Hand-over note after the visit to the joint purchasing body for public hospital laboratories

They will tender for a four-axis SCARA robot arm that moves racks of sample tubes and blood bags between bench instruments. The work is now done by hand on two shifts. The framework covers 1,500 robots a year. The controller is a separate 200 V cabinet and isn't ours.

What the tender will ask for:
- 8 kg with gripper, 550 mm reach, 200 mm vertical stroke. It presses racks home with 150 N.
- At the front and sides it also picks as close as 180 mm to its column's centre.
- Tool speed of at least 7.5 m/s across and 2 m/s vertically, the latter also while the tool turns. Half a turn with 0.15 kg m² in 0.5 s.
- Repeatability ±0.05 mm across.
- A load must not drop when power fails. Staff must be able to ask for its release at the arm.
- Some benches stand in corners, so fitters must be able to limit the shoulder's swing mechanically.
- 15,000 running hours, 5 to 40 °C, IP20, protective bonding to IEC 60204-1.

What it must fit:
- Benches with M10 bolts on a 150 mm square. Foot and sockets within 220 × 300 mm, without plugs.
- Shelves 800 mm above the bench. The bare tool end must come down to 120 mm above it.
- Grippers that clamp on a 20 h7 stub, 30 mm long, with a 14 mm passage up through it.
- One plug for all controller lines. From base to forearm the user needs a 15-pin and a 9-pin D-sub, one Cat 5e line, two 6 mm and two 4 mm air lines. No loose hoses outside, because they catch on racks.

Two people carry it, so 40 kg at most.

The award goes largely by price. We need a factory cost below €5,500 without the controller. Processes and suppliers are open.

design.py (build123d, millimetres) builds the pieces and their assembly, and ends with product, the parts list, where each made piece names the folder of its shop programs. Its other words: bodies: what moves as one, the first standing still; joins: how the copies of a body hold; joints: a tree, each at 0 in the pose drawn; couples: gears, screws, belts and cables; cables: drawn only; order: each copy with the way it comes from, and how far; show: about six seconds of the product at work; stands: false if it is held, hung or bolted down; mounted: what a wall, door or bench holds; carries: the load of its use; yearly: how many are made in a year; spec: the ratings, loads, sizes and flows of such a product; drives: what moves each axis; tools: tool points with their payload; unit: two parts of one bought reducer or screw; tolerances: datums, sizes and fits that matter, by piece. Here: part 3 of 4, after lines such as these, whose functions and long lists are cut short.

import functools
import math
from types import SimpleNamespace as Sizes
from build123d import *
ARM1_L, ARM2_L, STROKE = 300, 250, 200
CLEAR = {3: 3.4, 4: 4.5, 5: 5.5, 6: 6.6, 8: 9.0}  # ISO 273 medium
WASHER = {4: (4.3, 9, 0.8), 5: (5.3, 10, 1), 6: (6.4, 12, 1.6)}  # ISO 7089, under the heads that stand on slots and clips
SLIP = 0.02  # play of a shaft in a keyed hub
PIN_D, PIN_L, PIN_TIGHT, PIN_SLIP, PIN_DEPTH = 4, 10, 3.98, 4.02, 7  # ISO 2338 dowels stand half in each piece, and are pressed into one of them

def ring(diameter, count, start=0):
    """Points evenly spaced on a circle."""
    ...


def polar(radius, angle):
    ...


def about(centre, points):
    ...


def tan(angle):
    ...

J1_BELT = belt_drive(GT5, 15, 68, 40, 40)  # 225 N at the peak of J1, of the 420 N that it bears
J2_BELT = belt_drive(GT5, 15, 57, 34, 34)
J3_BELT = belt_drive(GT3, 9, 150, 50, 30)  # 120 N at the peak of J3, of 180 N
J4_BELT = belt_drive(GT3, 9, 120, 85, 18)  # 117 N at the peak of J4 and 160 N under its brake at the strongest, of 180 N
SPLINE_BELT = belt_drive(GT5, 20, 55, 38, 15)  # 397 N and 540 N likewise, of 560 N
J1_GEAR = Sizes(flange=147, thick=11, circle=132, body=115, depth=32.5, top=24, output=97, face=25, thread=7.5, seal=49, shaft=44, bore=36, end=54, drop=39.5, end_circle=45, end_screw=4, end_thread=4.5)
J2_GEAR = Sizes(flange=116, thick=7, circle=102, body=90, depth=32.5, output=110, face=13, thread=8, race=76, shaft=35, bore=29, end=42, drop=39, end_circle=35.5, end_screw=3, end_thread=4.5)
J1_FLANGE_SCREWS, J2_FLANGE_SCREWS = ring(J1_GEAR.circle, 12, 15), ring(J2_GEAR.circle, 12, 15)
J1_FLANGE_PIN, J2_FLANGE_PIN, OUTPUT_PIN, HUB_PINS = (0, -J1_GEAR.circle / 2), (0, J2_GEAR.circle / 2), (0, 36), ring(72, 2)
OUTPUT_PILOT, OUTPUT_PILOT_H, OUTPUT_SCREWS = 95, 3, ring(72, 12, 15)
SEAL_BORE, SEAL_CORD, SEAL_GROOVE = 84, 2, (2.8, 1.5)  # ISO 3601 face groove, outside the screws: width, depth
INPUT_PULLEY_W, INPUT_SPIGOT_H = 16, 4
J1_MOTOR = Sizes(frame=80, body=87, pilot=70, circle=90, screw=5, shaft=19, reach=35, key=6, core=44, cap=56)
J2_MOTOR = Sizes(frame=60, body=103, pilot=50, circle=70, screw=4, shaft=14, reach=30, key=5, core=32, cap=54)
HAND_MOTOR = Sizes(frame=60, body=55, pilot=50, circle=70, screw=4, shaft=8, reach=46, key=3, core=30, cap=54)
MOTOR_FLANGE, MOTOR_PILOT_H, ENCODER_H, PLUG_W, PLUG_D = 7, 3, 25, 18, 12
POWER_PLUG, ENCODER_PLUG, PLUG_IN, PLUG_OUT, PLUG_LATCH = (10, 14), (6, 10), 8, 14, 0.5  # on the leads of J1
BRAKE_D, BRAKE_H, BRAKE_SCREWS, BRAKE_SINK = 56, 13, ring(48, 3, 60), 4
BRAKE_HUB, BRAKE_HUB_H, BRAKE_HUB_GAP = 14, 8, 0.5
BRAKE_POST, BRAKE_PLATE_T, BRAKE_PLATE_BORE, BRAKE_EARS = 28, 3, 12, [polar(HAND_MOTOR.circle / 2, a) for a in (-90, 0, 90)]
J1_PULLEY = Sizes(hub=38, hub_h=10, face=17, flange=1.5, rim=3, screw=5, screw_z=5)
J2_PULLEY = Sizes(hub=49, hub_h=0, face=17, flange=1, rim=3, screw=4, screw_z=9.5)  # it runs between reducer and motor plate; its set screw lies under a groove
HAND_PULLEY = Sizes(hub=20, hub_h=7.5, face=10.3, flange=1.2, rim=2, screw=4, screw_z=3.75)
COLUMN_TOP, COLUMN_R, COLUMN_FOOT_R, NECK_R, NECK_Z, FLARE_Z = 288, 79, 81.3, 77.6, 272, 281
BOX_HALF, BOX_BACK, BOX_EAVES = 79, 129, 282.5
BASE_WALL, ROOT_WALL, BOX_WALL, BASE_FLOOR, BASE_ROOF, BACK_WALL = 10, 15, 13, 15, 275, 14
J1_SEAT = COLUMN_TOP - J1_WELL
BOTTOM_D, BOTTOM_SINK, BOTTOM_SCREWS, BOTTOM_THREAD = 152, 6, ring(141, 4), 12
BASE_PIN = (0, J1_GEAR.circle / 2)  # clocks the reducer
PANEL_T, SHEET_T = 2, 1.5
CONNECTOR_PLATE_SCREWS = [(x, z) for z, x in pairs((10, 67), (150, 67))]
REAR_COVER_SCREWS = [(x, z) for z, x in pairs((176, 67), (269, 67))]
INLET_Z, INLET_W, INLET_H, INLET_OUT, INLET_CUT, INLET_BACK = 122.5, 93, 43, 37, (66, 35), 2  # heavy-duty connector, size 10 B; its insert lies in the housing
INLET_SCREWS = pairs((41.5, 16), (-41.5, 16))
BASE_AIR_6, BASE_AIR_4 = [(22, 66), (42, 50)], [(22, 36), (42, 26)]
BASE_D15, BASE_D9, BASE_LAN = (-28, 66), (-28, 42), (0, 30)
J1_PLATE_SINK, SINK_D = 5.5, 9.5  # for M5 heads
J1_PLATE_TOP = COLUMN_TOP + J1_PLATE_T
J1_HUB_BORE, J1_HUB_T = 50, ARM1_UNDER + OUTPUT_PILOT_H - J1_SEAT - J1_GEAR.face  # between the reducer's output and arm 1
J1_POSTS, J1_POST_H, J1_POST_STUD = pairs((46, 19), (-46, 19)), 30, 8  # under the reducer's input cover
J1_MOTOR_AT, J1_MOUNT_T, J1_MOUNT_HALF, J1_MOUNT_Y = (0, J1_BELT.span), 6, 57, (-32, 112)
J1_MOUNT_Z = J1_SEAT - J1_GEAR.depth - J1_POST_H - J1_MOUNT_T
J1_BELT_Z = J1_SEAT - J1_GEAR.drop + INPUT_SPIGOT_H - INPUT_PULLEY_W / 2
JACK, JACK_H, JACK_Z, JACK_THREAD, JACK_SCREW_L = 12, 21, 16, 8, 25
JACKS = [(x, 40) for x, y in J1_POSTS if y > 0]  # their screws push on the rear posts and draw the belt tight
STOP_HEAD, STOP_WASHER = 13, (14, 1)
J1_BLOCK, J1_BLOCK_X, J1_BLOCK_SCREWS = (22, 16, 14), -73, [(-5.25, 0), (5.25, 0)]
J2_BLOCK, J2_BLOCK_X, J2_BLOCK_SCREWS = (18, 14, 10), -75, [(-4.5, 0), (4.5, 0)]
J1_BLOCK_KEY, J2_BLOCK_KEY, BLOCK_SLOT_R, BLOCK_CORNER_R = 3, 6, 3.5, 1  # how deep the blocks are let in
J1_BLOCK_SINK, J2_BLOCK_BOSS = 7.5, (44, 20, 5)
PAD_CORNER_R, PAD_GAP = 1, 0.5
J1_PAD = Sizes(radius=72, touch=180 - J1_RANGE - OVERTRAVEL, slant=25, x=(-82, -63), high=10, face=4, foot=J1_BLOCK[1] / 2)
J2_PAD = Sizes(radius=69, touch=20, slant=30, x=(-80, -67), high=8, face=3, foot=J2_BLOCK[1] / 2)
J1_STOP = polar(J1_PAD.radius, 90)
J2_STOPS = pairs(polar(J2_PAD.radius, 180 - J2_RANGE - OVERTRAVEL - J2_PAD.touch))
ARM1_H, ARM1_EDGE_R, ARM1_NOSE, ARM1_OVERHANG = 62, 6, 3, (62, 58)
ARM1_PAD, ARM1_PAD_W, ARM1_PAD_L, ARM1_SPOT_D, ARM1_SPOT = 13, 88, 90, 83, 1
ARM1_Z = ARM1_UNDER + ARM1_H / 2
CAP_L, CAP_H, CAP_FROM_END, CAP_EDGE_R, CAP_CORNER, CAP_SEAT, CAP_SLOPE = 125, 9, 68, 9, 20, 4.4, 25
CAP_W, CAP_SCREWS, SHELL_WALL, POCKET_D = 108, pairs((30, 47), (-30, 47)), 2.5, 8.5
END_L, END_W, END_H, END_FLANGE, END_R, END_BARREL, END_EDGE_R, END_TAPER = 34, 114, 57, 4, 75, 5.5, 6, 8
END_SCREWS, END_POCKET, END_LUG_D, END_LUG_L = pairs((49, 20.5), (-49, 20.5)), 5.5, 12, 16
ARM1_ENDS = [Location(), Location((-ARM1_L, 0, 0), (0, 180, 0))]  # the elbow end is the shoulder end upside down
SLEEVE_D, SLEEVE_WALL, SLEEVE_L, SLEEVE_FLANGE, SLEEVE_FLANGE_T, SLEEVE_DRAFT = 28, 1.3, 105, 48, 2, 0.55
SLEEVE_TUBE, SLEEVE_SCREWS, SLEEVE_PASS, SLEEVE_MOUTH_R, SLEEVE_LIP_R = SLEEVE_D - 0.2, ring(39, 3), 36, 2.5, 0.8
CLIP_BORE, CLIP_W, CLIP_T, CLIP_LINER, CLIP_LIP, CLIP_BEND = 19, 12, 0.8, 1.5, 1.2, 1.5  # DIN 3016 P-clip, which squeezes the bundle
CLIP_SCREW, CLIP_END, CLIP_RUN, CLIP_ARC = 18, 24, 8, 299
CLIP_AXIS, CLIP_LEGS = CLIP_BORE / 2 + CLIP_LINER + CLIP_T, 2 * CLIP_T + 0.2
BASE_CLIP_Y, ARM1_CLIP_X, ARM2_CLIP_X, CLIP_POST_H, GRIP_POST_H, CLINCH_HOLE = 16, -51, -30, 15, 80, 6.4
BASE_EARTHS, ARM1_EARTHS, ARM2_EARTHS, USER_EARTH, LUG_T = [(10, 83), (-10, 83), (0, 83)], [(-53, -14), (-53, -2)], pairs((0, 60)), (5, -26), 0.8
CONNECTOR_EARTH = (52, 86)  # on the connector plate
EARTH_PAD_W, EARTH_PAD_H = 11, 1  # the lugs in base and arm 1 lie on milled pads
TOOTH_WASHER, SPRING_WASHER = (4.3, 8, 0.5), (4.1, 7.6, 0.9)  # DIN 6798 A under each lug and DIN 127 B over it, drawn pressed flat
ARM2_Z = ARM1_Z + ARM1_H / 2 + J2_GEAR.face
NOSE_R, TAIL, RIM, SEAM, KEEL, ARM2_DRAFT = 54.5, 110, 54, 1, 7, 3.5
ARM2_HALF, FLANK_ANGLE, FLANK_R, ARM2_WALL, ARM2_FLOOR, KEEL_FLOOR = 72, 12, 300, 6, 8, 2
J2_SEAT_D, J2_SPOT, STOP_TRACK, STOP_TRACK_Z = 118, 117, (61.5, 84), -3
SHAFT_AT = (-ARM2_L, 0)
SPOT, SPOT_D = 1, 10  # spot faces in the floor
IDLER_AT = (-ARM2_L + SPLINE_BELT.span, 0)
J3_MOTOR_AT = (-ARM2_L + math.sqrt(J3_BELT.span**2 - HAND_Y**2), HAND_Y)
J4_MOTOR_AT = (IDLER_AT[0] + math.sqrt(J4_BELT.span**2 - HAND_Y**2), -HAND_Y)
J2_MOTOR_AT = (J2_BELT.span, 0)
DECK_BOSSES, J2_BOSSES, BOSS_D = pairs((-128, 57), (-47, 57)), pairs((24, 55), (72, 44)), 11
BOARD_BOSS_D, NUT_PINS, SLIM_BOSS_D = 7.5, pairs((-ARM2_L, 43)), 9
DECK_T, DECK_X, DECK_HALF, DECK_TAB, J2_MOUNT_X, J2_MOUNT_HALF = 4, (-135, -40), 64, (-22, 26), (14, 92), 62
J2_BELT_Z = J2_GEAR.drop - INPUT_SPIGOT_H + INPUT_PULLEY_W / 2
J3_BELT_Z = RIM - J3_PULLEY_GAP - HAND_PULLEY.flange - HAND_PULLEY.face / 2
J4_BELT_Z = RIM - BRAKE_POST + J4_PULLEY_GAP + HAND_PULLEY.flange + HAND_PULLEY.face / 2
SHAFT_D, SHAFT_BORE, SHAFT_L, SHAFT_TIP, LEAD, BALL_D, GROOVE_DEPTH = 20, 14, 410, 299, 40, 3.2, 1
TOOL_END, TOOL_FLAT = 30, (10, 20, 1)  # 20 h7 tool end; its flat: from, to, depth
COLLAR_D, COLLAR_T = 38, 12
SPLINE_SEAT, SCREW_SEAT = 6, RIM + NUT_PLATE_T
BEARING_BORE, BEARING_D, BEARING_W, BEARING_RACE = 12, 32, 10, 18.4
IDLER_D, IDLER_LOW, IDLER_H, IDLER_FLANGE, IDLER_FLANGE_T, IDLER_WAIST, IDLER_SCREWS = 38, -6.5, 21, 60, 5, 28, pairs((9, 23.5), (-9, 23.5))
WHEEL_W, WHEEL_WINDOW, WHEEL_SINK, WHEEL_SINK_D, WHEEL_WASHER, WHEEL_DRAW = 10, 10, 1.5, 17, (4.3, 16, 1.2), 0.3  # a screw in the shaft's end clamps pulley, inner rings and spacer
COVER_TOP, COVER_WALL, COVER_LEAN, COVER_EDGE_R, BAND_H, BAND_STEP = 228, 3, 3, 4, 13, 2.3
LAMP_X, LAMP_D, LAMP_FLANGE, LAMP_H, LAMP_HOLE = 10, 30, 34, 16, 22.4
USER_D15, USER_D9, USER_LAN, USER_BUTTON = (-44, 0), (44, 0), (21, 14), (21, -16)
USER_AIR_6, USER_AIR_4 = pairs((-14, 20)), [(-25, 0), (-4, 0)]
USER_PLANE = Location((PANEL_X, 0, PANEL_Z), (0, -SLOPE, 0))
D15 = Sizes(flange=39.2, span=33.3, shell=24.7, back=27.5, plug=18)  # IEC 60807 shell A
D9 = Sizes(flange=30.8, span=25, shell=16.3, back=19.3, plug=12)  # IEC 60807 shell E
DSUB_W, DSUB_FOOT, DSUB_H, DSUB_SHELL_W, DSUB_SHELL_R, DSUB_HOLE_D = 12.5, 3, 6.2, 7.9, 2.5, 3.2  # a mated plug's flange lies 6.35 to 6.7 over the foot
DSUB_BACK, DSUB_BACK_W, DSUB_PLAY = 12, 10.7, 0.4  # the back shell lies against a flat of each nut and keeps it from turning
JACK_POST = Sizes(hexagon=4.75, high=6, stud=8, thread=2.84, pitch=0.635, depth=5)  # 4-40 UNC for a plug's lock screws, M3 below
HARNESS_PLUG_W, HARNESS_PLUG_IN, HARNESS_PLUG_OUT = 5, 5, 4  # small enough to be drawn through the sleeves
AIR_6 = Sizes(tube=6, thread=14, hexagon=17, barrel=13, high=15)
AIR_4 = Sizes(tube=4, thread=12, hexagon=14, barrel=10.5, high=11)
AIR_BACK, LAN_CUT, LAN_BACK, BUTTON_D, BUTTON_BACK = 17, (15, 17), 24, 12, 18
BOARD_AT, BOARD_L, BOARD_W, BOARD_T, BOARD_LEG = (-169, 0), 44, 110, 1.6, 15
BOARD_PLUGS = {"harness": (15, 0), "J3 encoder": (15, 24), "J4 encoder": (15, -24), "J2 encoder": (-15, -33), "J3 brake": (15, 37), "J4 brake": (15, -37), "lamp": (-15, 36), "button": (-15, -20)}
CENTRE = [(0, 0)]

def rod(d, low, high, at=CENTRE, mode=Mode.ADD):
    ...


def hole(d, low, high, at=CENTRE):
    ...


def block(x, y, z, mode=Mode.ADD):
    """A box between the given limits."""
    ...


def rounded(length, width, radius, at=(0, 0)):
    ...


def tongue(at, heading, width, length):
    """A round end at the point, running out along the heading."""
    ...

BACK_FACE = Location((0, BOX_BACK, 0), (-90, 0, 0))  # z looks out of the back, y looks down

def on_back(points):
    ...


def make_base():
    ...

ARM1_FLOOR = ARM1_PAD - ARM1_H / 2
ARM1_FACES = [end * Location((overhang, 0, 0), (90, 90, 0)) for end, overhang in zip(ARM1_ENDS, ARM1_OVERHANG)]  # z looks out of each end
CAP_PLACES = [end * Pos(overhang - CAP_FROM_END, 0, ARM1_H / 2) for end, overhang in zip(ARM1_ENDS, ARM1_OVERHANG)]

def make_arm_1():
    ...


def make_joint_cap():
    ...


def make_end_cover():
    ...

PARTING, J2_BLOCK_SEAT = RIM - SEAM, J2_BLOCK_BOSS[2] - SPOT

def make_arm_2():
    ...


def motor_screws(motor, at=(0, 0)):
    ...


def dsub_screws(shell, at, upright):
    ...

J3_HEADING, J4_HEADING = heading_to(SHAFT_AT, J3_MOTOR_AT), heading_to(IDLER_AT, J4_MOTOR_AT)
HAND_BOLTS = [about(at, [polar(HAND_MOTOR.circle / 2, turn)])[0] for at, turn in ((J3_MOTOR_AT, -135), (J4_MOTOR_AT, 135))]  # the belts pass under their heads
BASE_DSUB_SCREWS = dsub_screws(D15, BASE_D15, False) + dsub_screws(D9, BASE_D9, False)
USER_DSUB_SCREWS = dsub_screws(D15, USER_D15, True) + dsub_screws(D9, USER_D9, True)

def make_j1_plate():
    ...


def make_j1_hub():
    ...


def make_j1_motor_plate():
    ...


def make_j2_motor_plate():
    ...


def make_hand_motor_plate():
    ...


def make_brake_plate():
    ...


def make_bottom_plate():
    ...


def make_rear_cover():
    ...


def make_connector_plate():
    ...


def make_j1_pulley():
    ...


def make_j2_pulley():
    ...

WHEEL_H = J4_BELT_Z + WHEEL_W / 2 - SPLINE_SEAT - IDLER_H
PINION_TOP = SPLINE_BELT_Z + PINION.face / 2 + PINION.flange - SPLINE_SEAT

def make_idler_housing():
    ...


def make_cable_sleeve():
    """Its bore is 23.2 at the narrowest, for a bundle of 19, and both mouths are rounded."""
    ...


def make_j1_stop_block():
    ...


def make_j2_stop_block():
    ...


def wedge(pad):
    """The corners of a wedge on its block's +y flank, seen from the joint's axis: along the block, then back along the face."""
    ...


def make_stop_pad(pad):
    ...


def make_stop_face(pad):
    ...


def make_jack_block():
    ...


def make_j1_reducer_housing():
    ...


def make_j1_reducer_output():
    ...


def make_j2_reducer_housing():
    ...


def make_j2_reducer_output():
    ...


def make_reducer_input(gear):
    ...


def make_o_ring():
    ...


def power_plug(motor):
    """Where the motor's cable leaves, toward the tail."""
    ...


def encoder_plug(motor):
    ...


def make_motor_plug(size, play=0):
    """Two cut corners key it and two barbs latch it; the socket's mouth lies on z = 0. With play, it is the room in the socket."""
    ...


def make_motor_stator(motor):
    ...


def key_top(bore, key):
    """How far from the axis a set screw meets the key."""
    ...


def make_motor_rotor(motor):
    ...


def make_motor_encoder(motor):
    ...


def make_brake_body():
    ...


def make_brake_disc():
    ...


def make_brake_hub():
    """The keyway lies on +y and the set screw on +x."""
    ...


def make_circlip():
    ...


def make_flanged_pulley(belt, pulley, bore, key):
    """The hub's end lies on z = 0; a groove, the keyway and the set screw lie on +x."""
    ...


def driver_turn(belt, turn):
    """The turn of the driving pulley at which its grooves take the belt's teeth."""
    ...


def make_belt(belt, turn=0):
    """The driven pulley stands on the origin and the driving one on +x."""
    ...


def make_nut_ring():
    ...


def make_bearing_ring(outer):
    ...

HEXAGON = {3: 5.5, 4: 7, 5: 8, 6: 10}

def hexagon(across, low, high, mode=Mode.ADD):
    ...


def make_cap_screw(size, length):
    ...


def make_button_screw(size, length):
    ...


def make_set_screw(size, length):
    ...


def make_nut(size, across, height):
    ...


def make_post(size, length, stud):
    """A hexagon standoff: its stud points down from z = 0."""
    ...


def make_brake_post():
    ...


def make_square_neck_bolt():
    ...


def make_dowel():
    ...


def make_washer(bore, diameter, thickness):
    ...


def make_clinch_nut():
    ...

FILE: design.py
def make_clip_band():
    """The lower leg lies on z = 0, the bundle runs along y, and the screw stands on +x."""
    loop, bend, upper = CLIP_AXIS - CLIP_T / 2, CLIP_BEND + CLIP_T / 2, CLIP_LEGS - CLIP_T / 2
    fall = math.degrees(math.asin((CLIP_AXIS - upper - bend) / (loop + bend)))
    knee = polar(loop + bend, fall)[0]
    with BuildPart() as band:
        with BuildLine(Plane.XZ) as path:
            Line((CLIP_END, CLIP_T / 2), (0, CLIP_T / 2))
            CenterArc((0, CLIP_AXIS), loop, -90, -270 - fall)
            CenterArc((knee, upper + bend), bend, 180 - fall, 90 + fall)
            Line((knee, upper), (CLIP_END, upper))
        with BuildSketch(Plane(origin=(CLIP_END, 0, CLIP_T / 2), x_dir=(0, 1, 0), z_dir=(-1, 0, 0))):
            Rectangle(CLIP_W, CLIP_T)
        sweep(path=path.line)
        hole(5.3, 0, CLIP_LEGS, [(CLIP_SCREW, 0)])
        fillet(band.edges().filter_by(Axis.Z).group_by(Axis.X)[-1], 0.4 * CLIP_W)
    return band.part


def make_clip_liner():
    with BuildPart() as liner:
        with BuildSketch(Plane.YZ) as channel:  # it grips the band's edges
            with Locations((0, CLIP_LINER / 2)):
                Rectangle(CLIP_W + 2 * CLIP_LIP, 2 * CLIP_T + CLIP_LINER)
            with Locations((0, CLIP_T / 2)):
                Rectangle(CLIP_W + 0.1, CLIP_T + 0.1, mode=Mode.SUBTRACT)
            with Locations((0, -0.5)):
                Rectangle(CLIP_W - 4, CLIP_LIP, mode=Mode.SUBTRACT)
        extrude(amount=CLIP_RUN)
        revolve(channel.sketch, axis=Axis((0, 0, CLIP_AXIS), (0, 1, 0)), revolution_arc=CLIP_ARC)
        split(bisect_by=Plane.XY)  # the screw presses the lips flat
    return liner.part


def make_earth_lug():
    with BuildPart() as lug:
        extrude(tongue((0, 0), 0, 8, 6), amount=LUG_T)
        block((6, 12), (-2, 2), (0, 4))
        hole(4.3, 0, LUG_T)
    return lug.part


# ---- Bought: what stands on the panels; the panel's face lies on z = 0
def plug_section(shell, play):
    """A harness plug, with the rib that keys it."""
    with BuildSketch() as section:
        Rectangle(shell.plug + 2 * play, HARNESS_PLUG_W + 2 * play)
        with Locations((0, HARNESS_PLUG_W / 2)):
            Rectangle(2 + 2 * play, 2 + 2 * play)
    return section.sketch


def make_harness_plug(shell):
    with BuildPart() as plug:
        extrude(Pos(0, 0, -DSUB_BACK - HARNESS_PLUG_OUT) * plug_section(shell, 0), amount=HARNESS_PLUG_OUT + HARNESS_PLUG_IN)
    return plug.part


def make_jack_post():
    """It ends just under the flange of the user's plug."""
    with BuildPart() as post:
        hexagon(JACK_POST.hexagon, 0, JACK_POST.high)
        rod(3, -JACK_POST.stud, 0)
        hole(JACK_POST.thread, JACK_POST.high - JACK_POST.depth, JACK_POST.high)
    return post.part


def make_dsub(shell):
    top = DSUB_FOOT + DSUB_H
    with BuildPart() as socket:
        extrude(rounded(shell.flange, DSUB_W, 1.5), amount=DSUB_FOOT)
        with BuildSketch(Plane.XY.offset(DSUB_FOOT)) as hood:
            Trapezoid(shell.shell + 2 * DSUB_SHELL_R * (1 / tan(80 / 2) - 1), DSUB_SHELL_W, 80)
            fillet(hood.vertices(), DSUB_SHELL_R)
        extrude(amount=DSUB_H)
        extrude(rounded(shell.back, DSUB_BACK_W, 1), amount=-DSUB_BACK)
        hole(DSUB_HOLE_D, 0, DSUB_FOOT, dsub_screws(shell, (0, 0), False))
        extrude(Pos(0, 0, -DSUB_BACK) * plug_section(shell, 0.05), amount=HARNESS_PLUG_IN, mode=Mode.SUBTRACT)
        columns = 8 if shell is D15 else 5
        hole(1.1, top - 4, top, [(2.77 * (k - (n - 1) / 2), y) for n, y in ((columns, -1.42), (columns - 1, 1.42)) for k in range(n)])
    return socket.part


def make_lan_coupler(panel):
    with BuildPart() as coupler:
        extrude(rounded(LAN_CUT[0] + 4, LAN_CUT[1] + 4, 1.5), amount=2)
        extrude(rounded(LAN_CUT[0] - 0.3, LAN_CUT[1] - 0.3, 0.8), amount=-LAN_BACK)
        block((-3, 3), (-LAN_CUT[1] / 2 - 0.4, LAN_CUT[1] / 2 + 0.4), (-panel - 2, -panel - 0.05))  # latches
        block((-5.9, 5.9), (-3, 4), (-11, 2), Mode.SUBTRACT)  # RJ45
        block((-3, 3), (-5.5, -3), (-11, 2), Mode.SUBTRACT)
    return coupler.part


@functools.cache
def make_air_union(tube):
    air = AIR_6 if tube == 6 else AIR_4
    with BuildPart() as union:
        rod(air.barrel, 0, air.high - 2)
        chamfer(union.edges().group_by(Axis.Z)[-1], 0.8)
        hexagon(air.hexagon, 0, 4)
        rod(air.thread, -10, 0)
        rod(air.barrel - 2, -AIR_BACK, -10)
        hole(air.tube, -AIR_BACK, air.high)
        hole(air.tube + 1.25, air.high - 8, air.high)
        hole(air.tube + 2.45, air.high - 8.05, air.high - 6)
    return union.part


@functools.cache
def make_release_ring(tube):
    air = AIR_6 if tube == 6 else AIR_4
    with BuildPart() as collet:
        rod(air.barrel - 3.5, air.high - 2, air.high)
        rod(air.tube + 1.2, air.high - 8, air.high)
        rod(air.tube + 2.4, air.high - 8, air.high - 6.05)  # its claws
        hole(air.tube, 0, air.high)
    return collet.part


def make_release_button():
    with BuildPart() as button:
        rod(BUTTON_D + 2, 0, 1.5)
        chamfer(button.edges().group_by(Axis.Z)[-1], 0.6)
        rod(9, 1.5, 1.8)
        rod(BUTTON_D, -12, 0)
        rod(BUTTON_D - 1.5, -BUTTON_BACK, -12)
    return button.part


def make_lamp():
    with BuildPart() as lamp:
        with BuildSketch(Plane.XZ):
            with BuildLine():
                Polyline((0, LAMP_H), (0, -26), (9, -26), (9, -14), (11, -14), (11, 0), (LAMP_FLANGE / 2, 0), (LAMP_FLANGE / 2, 4), (LAMP_D / 2, 5.5))
                TangentArc((0, LAMP_H), (LAMP_D / 2, 5.5), tangent=(1, 0))
            make_face()
        revolve(axis=Axis.Z)
    return lamp.part


def make_inlet():
    with BuildPart() as inlet:
        extrude(rounded(INLET_W, INLET_H, 4), amount=4)
        extrude(rounded(INLET_W - 20, INLET_H, 5), amount=INLET_OUT - 7)
        extrude(rounded(INLET_W - 26, INLET_H - 6, 3), amount=INLET_OUT)
        extrude(rounded(INLET_CUT[0] - 1, INLET_CUT[1] - 1, 2), amount=-INLET_BACK)
        extrude(Pos(0, 0, INLET_OUT) * rounded(INLET_W - 30, INLET_H - 10, 2), amount=-10, mode=Mode.SUBTRACT)
        rod(2, INLET_OUT - 10, INLET_OUT - 2, [(7 * (i - 3), 5 * (j - 2.5)) for i in range(7) for j in range(6)])
        hole(CLEAR[4], 0, 4, INLET_SCREWS)
    return inlet.part


def make_inlet_lever():
    with BuildPart() as lever:
        with BuildSketch(Plane.XZ.offset(INLET_H / 2)) as cheek:
            Polygon((12, 7), (28, 7), (54, 24), (54, 36), (30, 43), (22, 43), (26, 28), (12, 20), align=None)
            fillet(cheek.vertices(), 3)
        extrude(amount=6)
        mirror(about=Plane.XZ)
        block((47, 53), (-INLET_H / 2, INLET_H / 2), (25, 35))
    return lever.part


# ---- Where the pieces stand
FLIP = Rot(180, 0, 0)
BASE, ARM1, ARM2 = Location(), Pos(0, 0, ARM1_Z), Pos(-ARM1_L, 0, ARM2_Z)
BACK, USER = BACK_FACE * Pos(0, 0, PANEL_T), ARM2 * USER_PLANE * Pos(0, 0, SHEET_T)
INLET = BACK * Pos(0, -INLET_Z, 0)
SHOULDER, ELBOW = ARM1 * ARM1_ENDS[0], ARM1 * ARM1_ENDS[1]
SLEEVES = [end * Pos(0, 0, ARM1_FLOOR - ARM1_SPOT) for end in (SHOULDER, ELBOW)]
DECK_TOP, BOARD_Z = RIM + DECK_T, RIM + BOARD_LEG
J1_BLOCK_Z, J2_BLOCK_Z = J1_BLOCK_KEY - ARM1_H / 2 - J1_BLOCK[2], J2_BLOCK_KEY - KEEL - J2_BLOCK[2]  # their undersides


def at(frame, point, z, turn=0, flip=False):
    return frame * Location((*point, z), (0, 0, turn)) * (FLIP if flip else Location())


def each(frame, points, z, flip=False, turn=0):
    return [at(frame, point, z, turn, flip) for point in points]


def hub_end(pulley):
    """From the middle of a flanged pulley's belt to the end of its hub."""
    return pulley.face / 2 + pulley.flange + pulley.hub_h


def radial(frame, x, z):
    """A set screw on the frame's +x, with its socket at x."""
    return frame * Location((x, 0, z), (0, 90, 0))


def pads(frame, pad, ceiling):
    """On both flanks of a stop block, just under its link."""
    return each(frame, CENTRE, ceiling - PAD_GAP - pad.high / 2) + each(frame, CENTRE, ceiling - PAD_GAP - pad.high / 2, True)


def on_wedge(pad):
    """The middle of a wedge's slope, with z looking out of it."""
    (x0, y0), (x1, y1) = wedge(pad)[2:]
    return Location(((x0 + x1) / 2, (y0 + y1) / 2, 0), (0, 0, -pad.slant)) * Rot(-90, 0, 0)


IDLER_TURN = driver_turn(SPLINE_BELT, 0)
J1_TURN, J2_TURN = 90 + driver_turn(J1_BELT, -90), driver_turn(J2_BELT, 0)
J3_TURN, J4_TURN = J3_HEADING + driver_turn(J3_BELT, -J3_HEADING), J4_HEADING + driver_turn(J4_BELT, IDLER_TURN - J4_HEADING)
J1_REDUCER, J2_REDUCER = Pos(0, 0, J1_SEAT), ARM2 * Rot(0, 180, 0)
J1_STATOR, J2_STATOR = at(BASE, J1_MOTOR_AT, J1_MOUNT_Z, 0, True), at(ARM2, J2_MOTOR_AT, DECK_TOP, 90)
HAND = [(J3_MOTOR_AT, J3_TURN, 45), (J4_MOTOR_AT, J4_TURN, -45)]  # place, turn of the rotor, turn of the brake
HAND_STATORS = [at(ARM2, point, DECK_TOP) for point, _, _ in HAND]
BRAKE_PLATES = [at(ARM2, point, RIM - BRAKE_POST, turn, True) for point, _, turn in HAND]
BRAKE_HUBS = [at(ARM2, point, RIM - BRAKE_POST - BRAKE_PLATE_T, turn + 90, True) for point, turn, _ in HAND]
J1_DRIVER = at(BASE, J1_MOTOR_AT, J1_BELT_Z - hub_end(J1_PULLEY), J1_TURN)
J2_DRIVER = at(ARM2, J2_MOTOR_AT, J2_BELT_Z + hub_end(J2_PULLEY), J2_TURN, True)
J3_DRIVER = at(ARM2, J3_MOTOR_AT, J3_BELT_Z - hub_end(HAND_PULLEY), J3_TURN)
J4_DRIVER = at(ARM2, J4_MOTOR_AT, J4_BELT_Z + hub_end(HAND_PULLEY), J4_TURN, True)
IDLER = at(ARM2, IDLER_AT, SPLINE_SEAT, IDLER_TURN)
IDLER_DRIVER = at(IDLER, (0, 0), PINION_TOP, 0, True)
SPLINE_NUT, SCREW_NUT = at(ARM2, SHAFT_AT, SPLINE_SEAT), at(ARM2, SHAFT_AT, SCREW_SEAT)
TOOL = Pos(-ARM1_L - ARM2_L, 0, SHAFT_TIP)
COLLARS = [TOOL * Pos(0, 0, z) for z in (TOOL_END, SHAFT_L - COLLAR_T)]
UNIONS = {6: each(BACK, on_back(BASE_AIR_6), 0) + each(USER, USER_AIR_6, 0), 4: each(BACK, on_back(BASE_AIR_4), 0) + each(USER, USER_AIR_4, 0)}
UNION_NUTS = {tube: [place * Pos(0, 0, -3 - panel) for place, panel in zip(places, (PANEL_T, PANEL_T, SHEET_T, SHEET_T))] for tube, places in UNIONS.items()}
D15_PLACES, D9_PLACES = ([at(BACK, on_back([below])[0], 0), at(USER, above, 0, 90)] for below, above in ((BASE_D15, USER_D15), (BASE_D9, USER_D9)))
STOP_SEATS = each(BASE, [J1_STOP], J1_PLATE_TOP) + each(ARM1, about((-ARM1_L, 0), J2_STOPS), ARM1_H / 2)
J1_PADS, J2_PADS = pads(ARM1, J1_PAD, -ARM1_H / 2), pads(ARM2, J2_PAD, STOP_TRACK_Z)
J1_HUB = J1_REDUCER * Pos(0, 0, J1_GEAR.face)
PINS = [p * Pos(0, 0, -PIN_L / 2) for p in (
    at(J1_REDUCER, BASE_PIN, 0), at(J1_REDUCER, J1_FLANGE_PIN, J1_GEAR.thick), at(J1_HUB, OUTPUT_PIN, J1_HUB_T),
    at(J2_REDUCER, OUTPUT_PIN, J2_GEAR.face + OUTPUT_PILOT_H), at(J2_REDUCER, J2_FLANGE_PIN, 0), *each(ARM2, NUT_PINS, RIM), *each(J1_HUB, HUB_PINS, 0))]
EARTH_SEATS = [at(BASE, BASE_EARTHS[0], BASE_FLOOR + EARTH_PAD_H), at(BASE, BASE_EARTHS[1], BASE_FLOOR + EARTH_PAD_H, 180), *each(ARM1, ARM1_EARTHS, ARM1_FLOOR + EARTH_PAD_H, turn=180),
               *each(ARM2, ARM2_EARTHS, RIM, turn=180), at(USER, USER_EARTH, -SHEET_T, 0, True),
               at(BACK, on_back([CONNECTOR_EARTH])[0], -PANEL_T, -90, True), at(BASE, BASE_EARTHS[2], BASE_FLOOR + EARTH_PAD_H, 90)]
COVER_EARTH = at(BACK, on_back(REAR_COVER_SCREWS)[-1], 0)  # a toothed washer under this screw bonds the rear cover
LUGS = [seat * Pos(0, 0, TOOTH_WASHER[2]) for seat in EARTH_SEATS]
J1_POWER, J1_SIGNAL = J1_STATOR * Pos(power_plug(J1_MOTOR)), J1_STATOR * Pos(encoder_plug(J1_MOTOR))
WHEEL_SEAT = IDLER * Pos(0, 0, IDLER_H + WHEEL_H - WHEEL_SINK)
CLIPS = [at(BASE, (0, BASE_CLIP_Y), BOTTOM_SINK), at(ARM1, (ARM1_CLIP_X, 0), ARM1_FLOOR + CLIP_POST_H, 90), at(ARM2, (ARM2_CLIP_X, 0), DECK_TOP + GRIP_POST_H, 90)]
CLIP_SEATS = [clip * Pos(CLIP_SCREW, 0, 0) for clip in CLIPS]
LAMP = at(ARM2, (LAMP_X, 0), COVER_TOP)


# ---- Harness
def spot(frame, x, y, z):
    return (frame * Pos(x, y, z)).position


def cable(d, finish, corners):
    """A cable through (body, point) corners, each rounded to 3.2 diameters or to its own radius."""
    through = []
    for k, (body, point, *radius) in enumerate(corners):
        a, b = (point - corners[k - 1][1] if k else None), (corners[k + 1][1] - point if k + 1 < len(corners) else None)
        a, b = (b if a is None else a).normalized(), (a if b is None else b).normalized()
        angle = math.acos(max(min(a.dot(b), 1), -1))
        if angle < 0.01:
            through.append((body, point, a))
            continue
        r = radius[0] if radius else 3.2 * d
        reach = r * math.tan(angle / 2)
        middle = point + (b - a).normalized() * r * (1 / math.cos(angle / 2) - 1)
        through += [(body, point - a * reach, a), *[(body, middle, (a + b).normalized())] * (angle > 0.6), (body, point + b * reach, b)]
    return {"d": d, "finish": finish, "through": [[body, [round(v, 2) for v in point], [round(v, 4) for v in way]] for body, point, way in through]}


def in_base(*points):
    return [("base", Vector(p)) for p in points]


def in_arm_2(*points):
    return [("arm 2", p if isinstance(p, Vector) else spot(ARM2, *p)) for p in points]


BASE_RUN, ARM1_RUN, ARM2_RUN = (spot(clip, 0, 0, CLIP_AXIS).Z for clip in CLIPS)
ELBOW_RUN = ARM1_Z - 9
# The bundle's centre line from its clip in the base, as body, corner and bend radius. Three clips hold it; between them it lies in loose bows and is greased where it passes a sleeve.
# J1 twists 430 mm of it and J2 460 mm: 354 and 320 degrees a metre, of the 360 that its cables are made for.
TRUNK = [("base", Vector(0, BASE_CLIP_Y, BASE_RUN), 0), ("base", Vector(0, -50, BASE_RUN), 32), ("base", Vector(0, -50, 110), 100), ("base", Vector(0, 0, 190), 100),
         ("arm 1", Vector(0, 0, ARM1_RUN), 26), ("arm 1", Vector(ARM1_CLIP_X, 0, ARM1_RUN), 0),
         ("arm 1", Vector(-85, 0, ARM1_RUN), 80), ("arm 1", Vector(-160, -28, ARM1_Z), 80), ("arm 1", Vector(-235, 0, ELBOW_RUN), 80), ("arm 1", Vector(-ARM1_L, 0, ELBOW_RUN), 26),
         ("arm 2", spot(ARM2, 0, 0, 80), 80), ("arm 2", Vector(9 - ARM1_L, 0, ARM2_RUN), 27), ("arm 2", Vector(ARM2_CLIP_X - CLIP_W / 2 - ARM1_L, 0, ARM2_RUN), 0)]
# Behind that clip it lies in a service loop under the J1 motor, from which its lines fan out to the connector plate.
LOOP = [TRUNK[0], ("base", Vector(0, 52, BASE_RUN), 27), ("base", Vector(-38, 52, 78), 27), ("base", Vector(-38, -22, 78), 27), ("base", Vector(18, -22, 78), 27), ("base", Vector(18, 6, 78), 0)]


def trunk(seat, line=TRUNK):
    """One line of the bundle, which keeps its seat round every bend."""
    side, corners = Vector(seat[0], 0, -seat[1]), []
    for k, (body, point, radius) in enumerate(line):
        if not radius:
            corners.append((body, point + side))
            continue
        a, b = (point - line[k - 1][1]).normalized(), (line[k + 1][1] - point).normalized()
        inward = side.dot((b - a * a.dot(b)).normalized())
        corners.append((body, point + side - a * inward * tan(a.get_angle(b) / 2), radius - inward))
        side = side.rotate(Axis((0, 0, 0), a.cross(b)), a.get_angle(b))
    return corners


def into_trunk(seat, y):
    """A line joins the bundle at y, and runs with it round the loop and on to arm 2."""
    loop = trunk(seat, LOOP)
    x, _, z = loop[-1][1]
    return in_base((x, y, z)) + loop[:0:-1] + trunk(seat)


def out_of_trunk(seat, x):
    _, y, z = trunk(seat)[-1][1]
    return in_arm_2(Vector(x - ARM1_L, y, z))


def from_inlet(x, z, y):
    """Straight out of the back of the insert, as far as y."""
    return in_base((x, BOX_BACK + PANEL_T - INLET_BACK, z), (x, y, z))


def on_board(plug, level):
    x, y = about(BOARD_AT, [BOARD_PLUGS[plug]])[0]
    return in_arm_2((x, y, level), (x, y, BOARD_Z + BOARD_T))


def above(point, level):
    return [Vector(point.X, point.Y, ARM2_Z + level), point]


def drive_line(d, finish, seat, contact, fan, turn, ending):
    """From a place in the inlet, down to a level and into the bundle, through it to arm 2, where it turns off at x = turn."""
    start, (level, join) = from_inlet(*contact, BOX_BACK - 3.2 * d - 1), fan
    return cable(d, finish, start + in_base((contact[0], start[1][1].Y, level)) + into_trunk(seat, join) + out_of_trunk(seat, turn) + ending)


def hand_line(seat, contact, fan, stator, side):
    plug = spot(stator, *power_plug(HAND_MOTOR)) + Vector(0, 5 * side, 0)
    return drive_line(4.5, "orange rubber", seat, contact, fan, plug.X + ARM1_L, in_arm_2(Vector(plug.X, plug.Y, trunk(seat)[-1][1].Z), plug))


def user_line(d, finish, seat, socket, outlet, depth, fan, loop):
    """From a socket on the connector plate to its twin on the user panel, with a service loop behind each, so that either can be drawn off and unplugged."""
    (x, z), (bend, join), (turn, far, out, back) = socket, fan, loop
    corner = spot(USER, *outlet, -depth - 5 * d)
    level = corner.Z - ARM2_Z
    return cable(d, finish, in_base((x, BOX_BACK + PANEL_T - depth, z), (x, bend, z)) + into_trunk(seat, join) + out_of_trunk(seat, turn)
                 + in_arm_2((far, out, level), (far, back, level), corner, spot(USER, *outlet, -depth)))


def leads(corners, colours=("red", "black")):
    return [cable(1.5, f"{colour} rubber", [(body, point + Vector(0.6, 1, 0) * (len(colours) - 1 - 2 * k)) for body, point in corners]) for k, colour in enumerate(colours)]

def into_plug(plug, level):
    end = spot(plug, 0, 0, PLUG_OUT)
    return in_base((end.X, end.Y, level), end)


def in_arm_1(*points):
    return [("arm 1", spot(ARM1, *p)) for p in points]


def from_lug(body, lug):
    return [(body, spot(lug, 12 + out, 0, 2)) for out in (0, 9)]


def earth_wire(corners):
    return cable(2.5, "yellow rubber", corners)


EARTH_SEAT, DSUB_DEPTH = (8.2, 1), DSUB_BACK + HARNESS_PLUG_OUT

# Rails, all from the controller through the inlet, on 38 of its 42 poles. Its fuses and its amplifiers' overload trips guard them.
# Its two-channel stop circuit first runs the axes down under power, then opens the motor rails and both poles of the brakes; without power, resistors across the windings brake J1 and J2.
# The cables are screened torsion cables with thin ETFE cores:
#   J1 amplifier, 200 V 3-phase, 4.5 A rated, 13.5 A peak, two 10 A poles a phase: J1 motor cable, 4 x 1.5 mm2
#   J2 amplifier, 200 V 3-phase, 3.8 A rated, 11 A peak, two poles a phase: J2 motor cable, 4 x 0.75 mm2
#   J3 and J4 amplifiers, 200 V 3-phase, 1.6 A rated, 4.8 A peak, one pole a phase: one motor cable each, 4 x 0.34 mm2
#   5 V 0.1 A and serial line: J1 encoder cable
#   24 V 0.4 A: signal cable to the gyro board, which makes 5 V for the J2, J3 and J4 encoders and 3.3 V for the gyro; the lamp, 20 mA, is switched low by the controller
#   brake feed, 24 V 0.6 A, a core of its own in that cable: one stop channel opens it and the other the two returns, so no single short keeps a brake lifted; a 48 V clamp on the board drops each coil's current in 12 ms
#   release button: a changeover contact on two inputs of the controller, which lifts the brakes only after it has seen both change, with the motors off
#   protective earth, 1.5 mm2: from the inlet to base, from there to the connector plate and to arm 1, arm 2 and user panel, each end on a lug of its own between two lock washers, on a bare milled face or the bare panel; the motors' by their cables' fourth core
# Every line on the connector plate is long enough for the plate to stand 120 behind the base.
CABLES = [
    cable(8, "orange rubber", from_inlet(28, 112, 112) + in_base((36, 70, 112), (40, 8, 112), (46, 8, 56)) + into_plug(J1_POWER, 56)),
    cable(4, "green rubber", from_inlet(-28, 110, 118) + in_base((-44, 100, 110), (-44, 100, 26)) + into_plug(J1_SIGNAL, 26)),
    drive_line(5.5, "orange rubber", (-1.1, -2), (2, 116), (62, 18), -60, in_arm_2((-60, 46, 160), *above(spot(J2_STATOR, *power_plug(J2_MOTOR)), 185))),
    hand_line((-4.2, -5.9), (13, 116), (30, 10), HAND_STATORS[0], 1),
    hand_line((-6.7, 2.9), (8, 116), (44, 32), HAND_STATORS[1], -1),
    drive_line(5, "black rubber", (-6.8, -1.9), (-17, 116), (42, 26), BOARD_AT[0] + BOARD_PLUGS["harness"][0], on_board("harness", 100)),
    user_line(5, "blue rubber", (3.2, 1.1), BASE_LAN, USER_LAN, LAN_BACK, (80, 74), (-56, -140, -40, 14)),
    user_line(5, "grey rubber", (0.4, -7), BASE_D15, USER_D15, DSUB_DEPTH, (104, 10), (-56, -182, 44, 0)),
    user_line(4, "grey rubber", (5.7, 4.9), BASE_D9, USER_D9, DSUB_DEPTH, (100, 80), (-48, -102, -44, -6)),
    user_line(6, "white plastic", (1, 6.5), BASE_AIR_6[1], USER_AIR_6[0], AIR_BACK, (82, 80), (-60, -162, -26, 20)),
    user_line(6, "blue plastic", (5.1, -4.1), BASE_AIR_6[0], USER_AIR_6[1], AIR_BACK, (74, 48), (-60, -170, 26, -20)),
    user_line(4, "white plastic", (-2.4, 2.7), BASE_AIR_4[0], USER_AIR_4[0], AIR_BACK, (96, 48), (-56, -156, -36, 0)),
    user_line(4, "blue plastic", (-4.1, 6.3), BASE_AIR_4[1], USER_AIR_4[1], AIR_BACK, (50, 46), (-56, -146, -44, -12)),
    cable(4, "green rubber", in_arm_2(*above(spot(J2_STATOR, *encoder_plug(J2_MOTOR)), 198)[::-1], (25, -46, 198), (-110, -54, 145)) + on_board("J2 encoder", 125)),
    cable(4, "green rubber", in_arm_2(*above(spot(HAND_STATORS[0], *encoder_plug(HAND_MOTOR)), 150)[::-1]) + on_board("J3 encoder", 142)),
    cable(4, "green rubber", in_arm_2(*above(spot(HAND_STATORS[1], *encoder_plug(HAND_MOTOR)), 150)[::-1]) + on_board("J4 encoder", 142)),
    *[lead for (x, y), plug in ((J3_MOTOR_AT, "J3 brake"), (J4_MOTOR_AT, "J4 brake"))
      for lead in leads(in_arm_2((x - BRAKE_D / 2, y, 15), (-128, y, 15), (-140, 1.6 * y, 15), (-140, 1.6 * y, 92)) + on_board(plug, 92))],
    # the lamp's leads hang in a loop long enough to lift the hood off; those of the button and the panel's earth, to lift the panel
    *leads(in_arm_2(spot(LAMP, 0, 4, -26), (LAMP_X, 4, 193), (LAMP_X, 52, 190), (LAMP_X, 54, 90), (-10, 54, 90), (-10, 54, 180), (-110, 54, 145)) + on_board("lamp", 125)),
    *leads(in_arm_2(spot(USER, *USER_BUTTON, -BUTTON_BACK), spot(USER, *USER_BUTTON, -BUTTON_BACK - 8), (-30, -30, 182), (-30, -44, 182), (-150, -52, 150)) + on_board("button", 130), ("red", "black", "blue")),
    earth_wire(from_inlet(-22, 108, 120) + in_base((-48, 116, 60), (-49, 64, 60), (-52, 26, 44), (-49, 50, 20), (-49, 83, 18.5)) + from_lug("base", LUGS[1])[::-1]),
    earth_wire(from_lug("base", LUGS[8]) + in_base((54, 104, 19), (54, 104, 125), (52, 126.5, 125)) + from_lug("base", LUGS[7])[::-1]),
    # the wires in arm 1 leave and join the bundle just behind its clip, where it hardly turns, each in a slack bow
    earth_wire(from_lug("base", LUGS[0]) + in_base((46, 83, 18.5), (46, 44, 20), (EARTH_SEAT[0], 44, BASE_RUN - EARTH_SEAT[1])) + trunk(EARTH_SEAT)[:6]
               + in_arm_1((-68, -1, 17), (-68, -30, 14), (-100, -34, 0), (-100, -14, -14.5)) + from_lug("arm 1", LUGS[2])[::-1]),
    earth_wire(from_lug("arm 1", LUGS[3]) + in_arm_1((-88, -2, -14.5), (-88, 24, -12), (-84, 24, 17), (-104, -8, 16)) + trunk(EARTH_SEAT)[7:] + out_of_trunk(EARTH_SEAT, -45)
               + in_arm_2((-45, 20, 170), (-21, 54, 170)) + from_lug("arm 2", LUGS[4])[::-1]),
    earth_wire(from_lug("arm 2", LUGS[5]) + in_arm_2((-21, -54, 170), (-135, -50, 164), (-135, -32, 164), spot(USER, USER_EARTH[0] + 21, USER_EARTH[1], -25)) + from_lug("arm 2", LUGS[6])[::-1]),
]

if __name__ == "__main__":
    cap_screw, button_screw, set_screw = make_cap_screw, make_button_screw, make_set_screw
    cap, end_cover, jack, dowel = make_joint_cap(), make_end_cover(), make_jack_block(), make_dowel()
    sleeve, brake_plate, lug = make_cable_sleeve(), make_brake_plate(), make_earth_lug()
    j1_pad, j2_pad, j1_face, j2_face = make_stop_pad(J1_PAD), make_stop_pad(J2_PAD), make_stop_face(J1_PAD), make_stop_face(J2_PAD)
    hand_stator, hand_rotor, hand_encoder = make_motor_stator(HAND_MOTOR), make_motor_rotor(HAND_MOTOR), make_motor_encoder(HAND_MOTOR)
    brake, disc, hub, circlip, brake_post = make_brake_body(), make_brake_disc(), make_brake_hub(), make_circlip(), make_brake_post()
    nut_ring, inner_ring, outer_ring = make_nut_ring(), make_bearing_ring(False), make_bearing_ring(True)
    j1_post, leg, band, liner = make_post(6, J1_POST_H, J1_POST_STUD), make_post(3, BOARD_LEG, 6), make_clip_band(), make_clip_liner()
    d15, d9, plug_15, plug_9, jack_post = make_dsub(D15), make_dsub(D9), make_harness_plug(D15), make_harness_plug(D9), make_jack_post()
    lever, bolt, m3_nut, m4_nut = make_inlet_lever(), make_square_neck_bolt(), make_nut(3, 5.5, 2.4), make_nut(4, 7, 3.2)
    stop_washer, tooth_washer, spring_washer = make_washer(8, *STOP_WASHER), make_washer(*TOOTH_WASHER), make_washer(*SPRING_WASHER)
    clip_washer, post_washer, plate_washer, housing_washer = (make_washer(*WASHER[size]) for size in (5, 6, 5, 4))
    bearings = (IDLER_LOW, IDLER_H - BEARING_W)
    assembly = Compound(children=[
        BASE * make_base(),  # Base-1
        at(BASE, (0, 0), BOTTOM_SINK - SHEET_T) * make_bottom_plate(),  # Bottom plate-1
        *[p * button_screw(4, 8) for p in each(BASE, BOTTOM_SCREWS, BOTTOM_SINK - SHEET_T, True)],  # Bottom screw
        BACK_FACE * make_rear_cover(),  # Rear cover-1
        BACK_FACE * make_connector_plate(),  # Connector plate-1
        *[p * cap_screw(4, 10) for p in each(BACK, on_back(CONNECTOR_PLATE_SCREWS + REAR_COVER_SCREWS[:-1]), 0) + [COVER_EARTH * Pos(0, 0, TOOTH_WASHER[2])]],  # Back screw
        INLET * make_inlet(),  # Inlet-1
        *[INLET * Rot(0, 0, turn) * lever for turn in (0, 180)],  # Inlet lever
        *[p * button_screw(4, 10) for p in each(INLET, INLET_SCREWS, 4)],  # Inlet screw
        *[p * m4_nut for p in each(INLET, INLET_SCREWS, -PANEL_T, True)],  # Inlet nut
        *[p * d15 for p in D15_PLACES],  # Socket 15-pin
        *[p * plug_15 for p in D15_PLACES],  # Harness plug 15-pin
        *[p * d9 for p in D9_PLACES],  # Socket 9-pin
        *[p * plug_9 for p in D9_PLACES],  # Harness plug 9-pin
        *[p * jack_post for p in each(BACK, on_back(BASE_DSUB_SCREWS), DSUB_FOOT, turn=90) + each(USER, USER_DSUB_SCREWS, DSUB_FOOT)],  # Jack post
        *[p * m3_nut for p in each(BACK, on_back(BASE_DSUB_SCREWS), -PANEL_T, True, 90) + each(USER, USER_DSUB_SCREWS, -SHEET_T, True)],  # Socket nut
        at(BACK, on_back([BASE_LAN])[0], 0) * make_lan_coupler(PANEL_T),  # Base LAN coupler-1
        *[p * make_air_union(6) for p in UNIONS[6]],  # Air union 6
        *[p * make_nut(AIR_6.thread, AIR_6.hexagon, 3) for p in UNION_NUTS[6]],  # Union nut 6
        *[p * make_release_ring(6) for p in UNIONS[6][::3]],  # Blue collet 6
        *[p * make_release_ring(6) for p in UNIONS[6][1:3]],  # White collet 6
        *[p * make_air_union(4) for p in UNIONS[4]],  # Air union 4
        *[p * make_nut(AIR_4.thread, AIR_4.hexagon, 3) for p in UNION_NUTS[4]],  # Union nut 4
        *[p * make_release_ring(4) for p in UNIONS[4][1::2]],  # Blue collet 4
        *[p * make_release_ring(4) for p in UNIONS[4][::2]],  # White collet 4
        Pos(0, 0, COLUMN_TOP) * make_j1_plate(),  # J1 plate-1
        *[p * dowel for p in PINS],  # Dowel
        *[p * stop_washer for p in STOP_SEATS],  # Stop washer
        *[p * Pos(0, 0, STOP_WASHER[1]) * cap_screw(8, 12) for p in STOP_SEATS],  # Stop bolt
        J1_REDUCER * make_j1_reducer_housing(),  # J1 reducer housing-1
        J1_REDUCER * make_j1_reducer_output(),  # J1 reducer output-1
        J1_REDUCER * make_reducer_input(J1_GEAR),  # J1 wave generator-1
        *[p * cap_screw(5, 30) for p in each(BASE, J1_FLANGE_SCREWS, J1_PLATE_TOP - J1_PLATE_SINK)],  # J1 flange screw
        J1_HUB * make_j1_hub(),  # J1 hub-1
        at(BASE, (0, 0), J1_BELT_Z + INPUT_PULLEY_W / 2, 0, True) * make_j1_pulley(),  # J1 pulley-1
        *[p * cap_screw(4, 16) for p in each(BASE, ring(J1_GEAR.end_circle, 6), J1_BELT_Z - INPUT_PULLEY_W / 2, True)],  # J1 pulley screw
        *[p * j1_post for p in each(J1_REDUCER, J1_POSTS, -J1_GEAR.depth, True)],  # J1 post
        Pos(0, 0, J1_MOUNT_Z) * make_j1_motor_plate(),  # J1 motor plate-1
        *[p * post_washer for p in each(BASE, J1_POSTS, J1_MOUNT_Z, True)],  # J1 post washer
        *[p * cap_screw(6, 16) for p in each(BASE, J1_POSTS, J1_MOUNT_Z - WASHER[6][2], True)],  # J1 post screw
        J1_STATOR * make_motor_stator(J1_MOTOR),  # J1 motor stator-1
        at(BASE, J1_MOTOR_AT, J1_MOUNT_Z, J1_TURN, True) * make_motor_rotor(J1_MOTOR),  # J1 motor rotor-1
        J1_STATOR * make_motor_encoder(J1_MOTOR),  # J1 encoder-1
        J1_POWER * make_motor_plug(POWER_PLUG),  # J1 power plug-1
        J1_SIGNAL * make_motor_plug(ENCODER_PLUG),  # J1 encoder plug-1
        *[p * cap_screw(5, 12) for p in each(J1_STATOR, motor_screws(J1_MOTOR), MOTOR_FLANGE)],  # J1 motor screw
        J1_DRIVER * make_flanged_pulley(J1_BELT, J1_PULLEY, J1_MOTOR.shaft, J1_MOTOR.key),  # J1 motor pulley-1
        radial(J1_DRIVER, key_top(J1_MOTOR.shaft, J1_MOTOR.key) + 6, J1_PULLEY.screw_z) * set_screw(5, 6),  # J1 set screw-1
        at(BASE, (0, 0), J1_BELT_Z, 90) * make_belt(J1_BELT, -90),  # J1 belt-1
        *[p * jack for p in each(BASE, JACKS, J1_MOUNT_Z + J1_MOUNT_T)],  # Jack block
        *[p * cap_screw(5, 12) for p in each(BASE, JACKS, J1_MOUNT_Z, True)],  # Jack block screw
        *[Location((x, y + HEXAGON[6] / 2 + JACK_SCREW_L, J1_MOUNT_Z + J1_MOUNT_T + JACK_Z), (-90, 0, 0)) * cap_screw(5, JACK_SCREW_L) for x, y in J1_POSTS if y > 0],  # Jack screw
        CLIP_SEATS[0] * Pos(0, 0, -SHEET_T) * FLIP * make_clinch_nut(),  # Clinch nut-1
        CLIP_SEATS[1] * Pos(0, 0, -CLIP_POST_H) * make_post(5, CLIP_POST_H, 8),  # Clip post-1
        CLIP_SEATS[2] * Pos(0, 0, -GRIP_POST_H) * make_post(5, GRIP_POST_H, 8),  # Grip post-1
        *[p * band for p in CLIPS],  # Clip band
        *[p * liner for p in CLIPS],  # Clip liner
        *[p * Pos(0, 0, CLIP_LEGS) * clip_washer for p in CLIP_SEATS],  # Clip washer
        *[p * Pos(0, 0, CLIP_LEGS + WASHER[5][2]) * cap_screw(5, 8) for p in CLIP_SEATS],  # Grip screw
        *[p * tooth_washer for p in EARTH_SEATS + [COVER_EARTH]],  # Earth tooth washer
        *[p * lug for p in LUGS],  # Earth lug
        *[p * Pos(0, 0, LUG_T) * spring_washer for p in LUGS],  # Earth lock washer
        *[p * Pos(0, 0, LUG_T + SPRING_WASHER[2]) * cap_screw(4, 10) for p in LUGS[:6] + LUGS[8:]],  # Earth screw
        *[p * button_screw(4, 10) for p in (at(USER, USER_EARTH, 0), at(BACK, on_back([CONNECTOR_EARTH])[0], 0))],  # Panel earth screw
        *[p * Pos(0, 0, LUG_T + SPRING_WASHER[2]) * m4_nut for p in LUGS[6:8]],  # Panel earth nut
        ELBOW * Pos(0, 0, OUTPUT_PILOT_H - ARM1_H / 2 - SEAL_GROOVE[1] + SEAL_CORD / 2) * make_o_ring(),  # O-ring-1
        ARM1 * make_arm_1(),  # Arm 1-1
        *[p * cap_screw(5, 30) for p in each(SLEEVES[0], OUTPUT_SCREWS, 0)],  # J1 hub screw
        *[p * cap_screw(5, 16) for p in each(SLEEVES[1], OUTPUT_SCREWS, 0)],  # Output screw
        *[p * sleeve for p in SLEEVES],  # Cable sleeve
        *[p * cap_screw(3, 10) for s in SLEEVES for p in each(s, SLEEVE_SCREWS, SLEEVE_FLANGE_T)],  # Sleeve screw
        at(ARM1, (J1_BLOCK_X, 0), J1_BLOCK_Z + J1_BLOCK[2], 0, True) * make_j1_stop_block(),  # J1 stop block-1
        *[p * cap_screw(5, 16) for p in each(ARM1, about((J1_BLOCK_X, 0), J1_BLOCK_SCREWS), J1_BLOCK_Z + J1_BLOCK_SINK, True)],  # J1 block screw
        *[p * j1_pad for p in J1_PADS],  # Stop pad
        *[p * on_wedge(J1_PAD) * j1_face for p in J1_PADS],  # Stop face
        *[ARM1 * p * cap for p in CAP_PLACES],  # Joint cap
        *[p * cap_screw(4, 10) for c in CAP_PLACES for p in each(ARM1 * c, CAP_SCREWS, CAP_SEAT)],  # Cap screw
        *[ARM1 * p * end_cover for p in ARM1_FACES],  # End cover
        *[p * button_screw(4, 12) for f in ARM1_FACES for p in each(ARM1 * f, END_SCREWS, END_FLANGE)],  # End screw
        ARM2 * make_arm_2(),  # Arm 2-1
        at(ARM2, (J2_BLOCK_X, 0), J2_BLOCK_Z) * make_j2_stop_block(),  # J2 stop block-1
        *[p * cap_screw(5, 12) for p in each(ARM2, about((J2_BLOCK_X, 0), J2_BLOCK_SCREWS), J2_BLOCK_SEAT)],  # J2 block screw
        *[p * j2_pad for p in J2_PADS],  # J2 stop pad
        *[p * on_wedge(J2_PAD) * j2_face for p in J2_PADS],  # J2 stop face
        J2_REDUCER * make_j2_reducer_housing(),  # J2 reducer housing-1
        J2_REDUCER * make_j2_reducer_output(),  # J2 reducer output-1
        J2_REDUCER * make_reducer_input(J2_GEAR),  # J2 wave generator-1
        *[p * cap_screw(4, 12) for p in each(ARM2, J2_FLANGE_SCREWS, ARM2_FLOOR - SPOT)],  # J2 flange screw
        at(ARM2, (0, 0), J2_BELT_Z - INPUT_PULLEY_W / 2) * make_j2_pulley(),  # J2 pulley-1
        *[p * button_screw(3, 16) for p in each(ARM2, ring(J2_GEAR.end_circle, 6), J2_BELT_Z + INPUT_PULLEY_W / 2)],  # J2 pulley screw
        at(ARM2, (0, 0), RIM) * make_j2_motor_plate(),  # J2 motor plate-1
        *[p * plate_washer for p in each(ARM2, J2_BOSSES, DECK_TOP)],  # Motor plate washer
        *[p * cap_screw(5, 14) for p in each(ARM2, J2_BOSSES, DECK_TOP + WASHER[5][2]) + each(ARM2, DECK_BOSSES, DECK_TOP)],  # Motor plate screw
        J2_STATOR * make_motor_stator(J2_MOTOR),  # J2 motor stator-1
        at(ARM2, J2_MOTOR_AT, DECK_TOP, J2_TURN) * make_motor_rotor(J2_MOTOR),  # J2 motor rotor-1
        J2_STATOR * make_motor_encoder(J2_MOTOR),  # J2 encoder-1
        *[p * cap_screw(4, 12) for p in each(J2_STATOR, motor_screws(J2_MOTOR), MOTOR_FLANGE)],  # J2 motor screw
        J2_DRIVER * make_flanged_pulley(J2_BELT, J2_PULLEY, J2_MOTOR.shaft, J2_MOTOR.key),  # J2 motor pulley-1
        radial(J2_DRIVER, key_top(J2_MOTOR.shaft, J2_MOTOR.key) + 6, J2_PULLEY.screw_z) * set_screw(4, 6),  # J2 set screw-1
        at(ARM2, (0, 0), J2_BELT_Z) * make_belt(J2_BELT),  # J2 belt-1
        at(ARM2, (0, 0), RIM) * make_hand_motor_plate(),  # Hand motor plate-1
        *[p * hand_stator for p in HAND_STATORS],  # Hand motor stator
        *[at(ARM2, point, DECK_TOP, turn) * hand_rotor for point, turn, _ in HAND],  # Hand motor rotor
        *[p * hand_encoder for p in HAND_STATORS],  # Hand encoder
        *[p * brake_post for b in BRAKE_PLATES for p in each(b, BRAKE_EARS, -BRAKE_POST)],  # Brake post
        *[p * cap_screw(4, 20) for b in BRAKE_PLATES for p in each(b, BRAKE_EARS, -BRAKE_POST - DECK_T - MOTOR_FLANGE, True)],  # Hand motor screw

        *[at(ARM2, point, RIM, heading, True) * bolt for point, heading in zip(HAND_BOLTS, (J3_HEADING, J4_HEADING))],  # Hand motor bolt
        *[p * m4_nut for p in each(ARM2, HAND_BOLTS, DECK_TOP + MOTOR_FLANGE)],  # Hand motor nut
        J3_DRIVER * make_flanged_pulley(J3_BELT, HAND_PULLEY, HAND_MOTOR.shaft, HAND_MOTOR.key),  # J3 motor pulley-1
        J4_DRIVER * make_flanged_pulley(J4_BELT, HAND_PULLEY, HAND_MOTOR.shaft, HAND_MOTOR.key),  # J4 motor pulley-1
        *[radial(p, key_top(HAND_MOTOR.shaft, HAND_MOTOR.key) + 4, HAND_PULLEY.screw_z) * set_screw(4, 4) for p in (J3_DRIVER, J4_DRIVER)],  # Pulley set screw
        at(ARM2, SHAFT_AT, J3_BELT_Z, J3_HEADING) * make_belt(J3_BELT, -J3_HEADING),  # J3 belt-1
        at(ARM2, IDLER_AT, J4_BELT_Z, J4_HEADING) * make_belt(J4_BELT, IDLER_TURN - J4_HEADING),  # J4 belt-1
        *[p * brake_plate for p in BRAKE_PLATES],  # Brake plate
        *[p * cap_screw(4, 10) for b in BRAKE_PLATES for p in each(b, BRAKE_EARS, BRAKE_PLATE_T)],  # Brake plate screw
        *[p * hub for p in BRAKE_HUBS],  # Brake hub
        *[radial(p, (HAND_MOTOR.shaft - SLIP) / 2 + 3, BRAKE_HUB_H - 2) * set_screw(3, 3) for p in BRAKE_HUBS],  # Hub set screw
        *[p * Pos(0, 0, BRAKE_HUB_GAP + BRAKE_HUB_H) * circlip for p in BRAKE_HUBS],  # Hub circlip
        *[p * disc for p in BRAKE_HUBS],  # Brake disc
        *[p * Pos(0, 0, BRAKE_PLATE_T) * brake for p in BRAKE_PLATES],  # Brake
        *[p * cap_screw(3, 12) for b in BRAKE_PLATES for p in each(b, BRAKE_SCREWS, BRAKE_PLATE_T + BRAKE_H - BRAKE_SINK)],  # Brake screw
        at(ARM2, IDLER_AT, SPLINE_SEAT) * make_idler_housing(),  # Idler housing-1
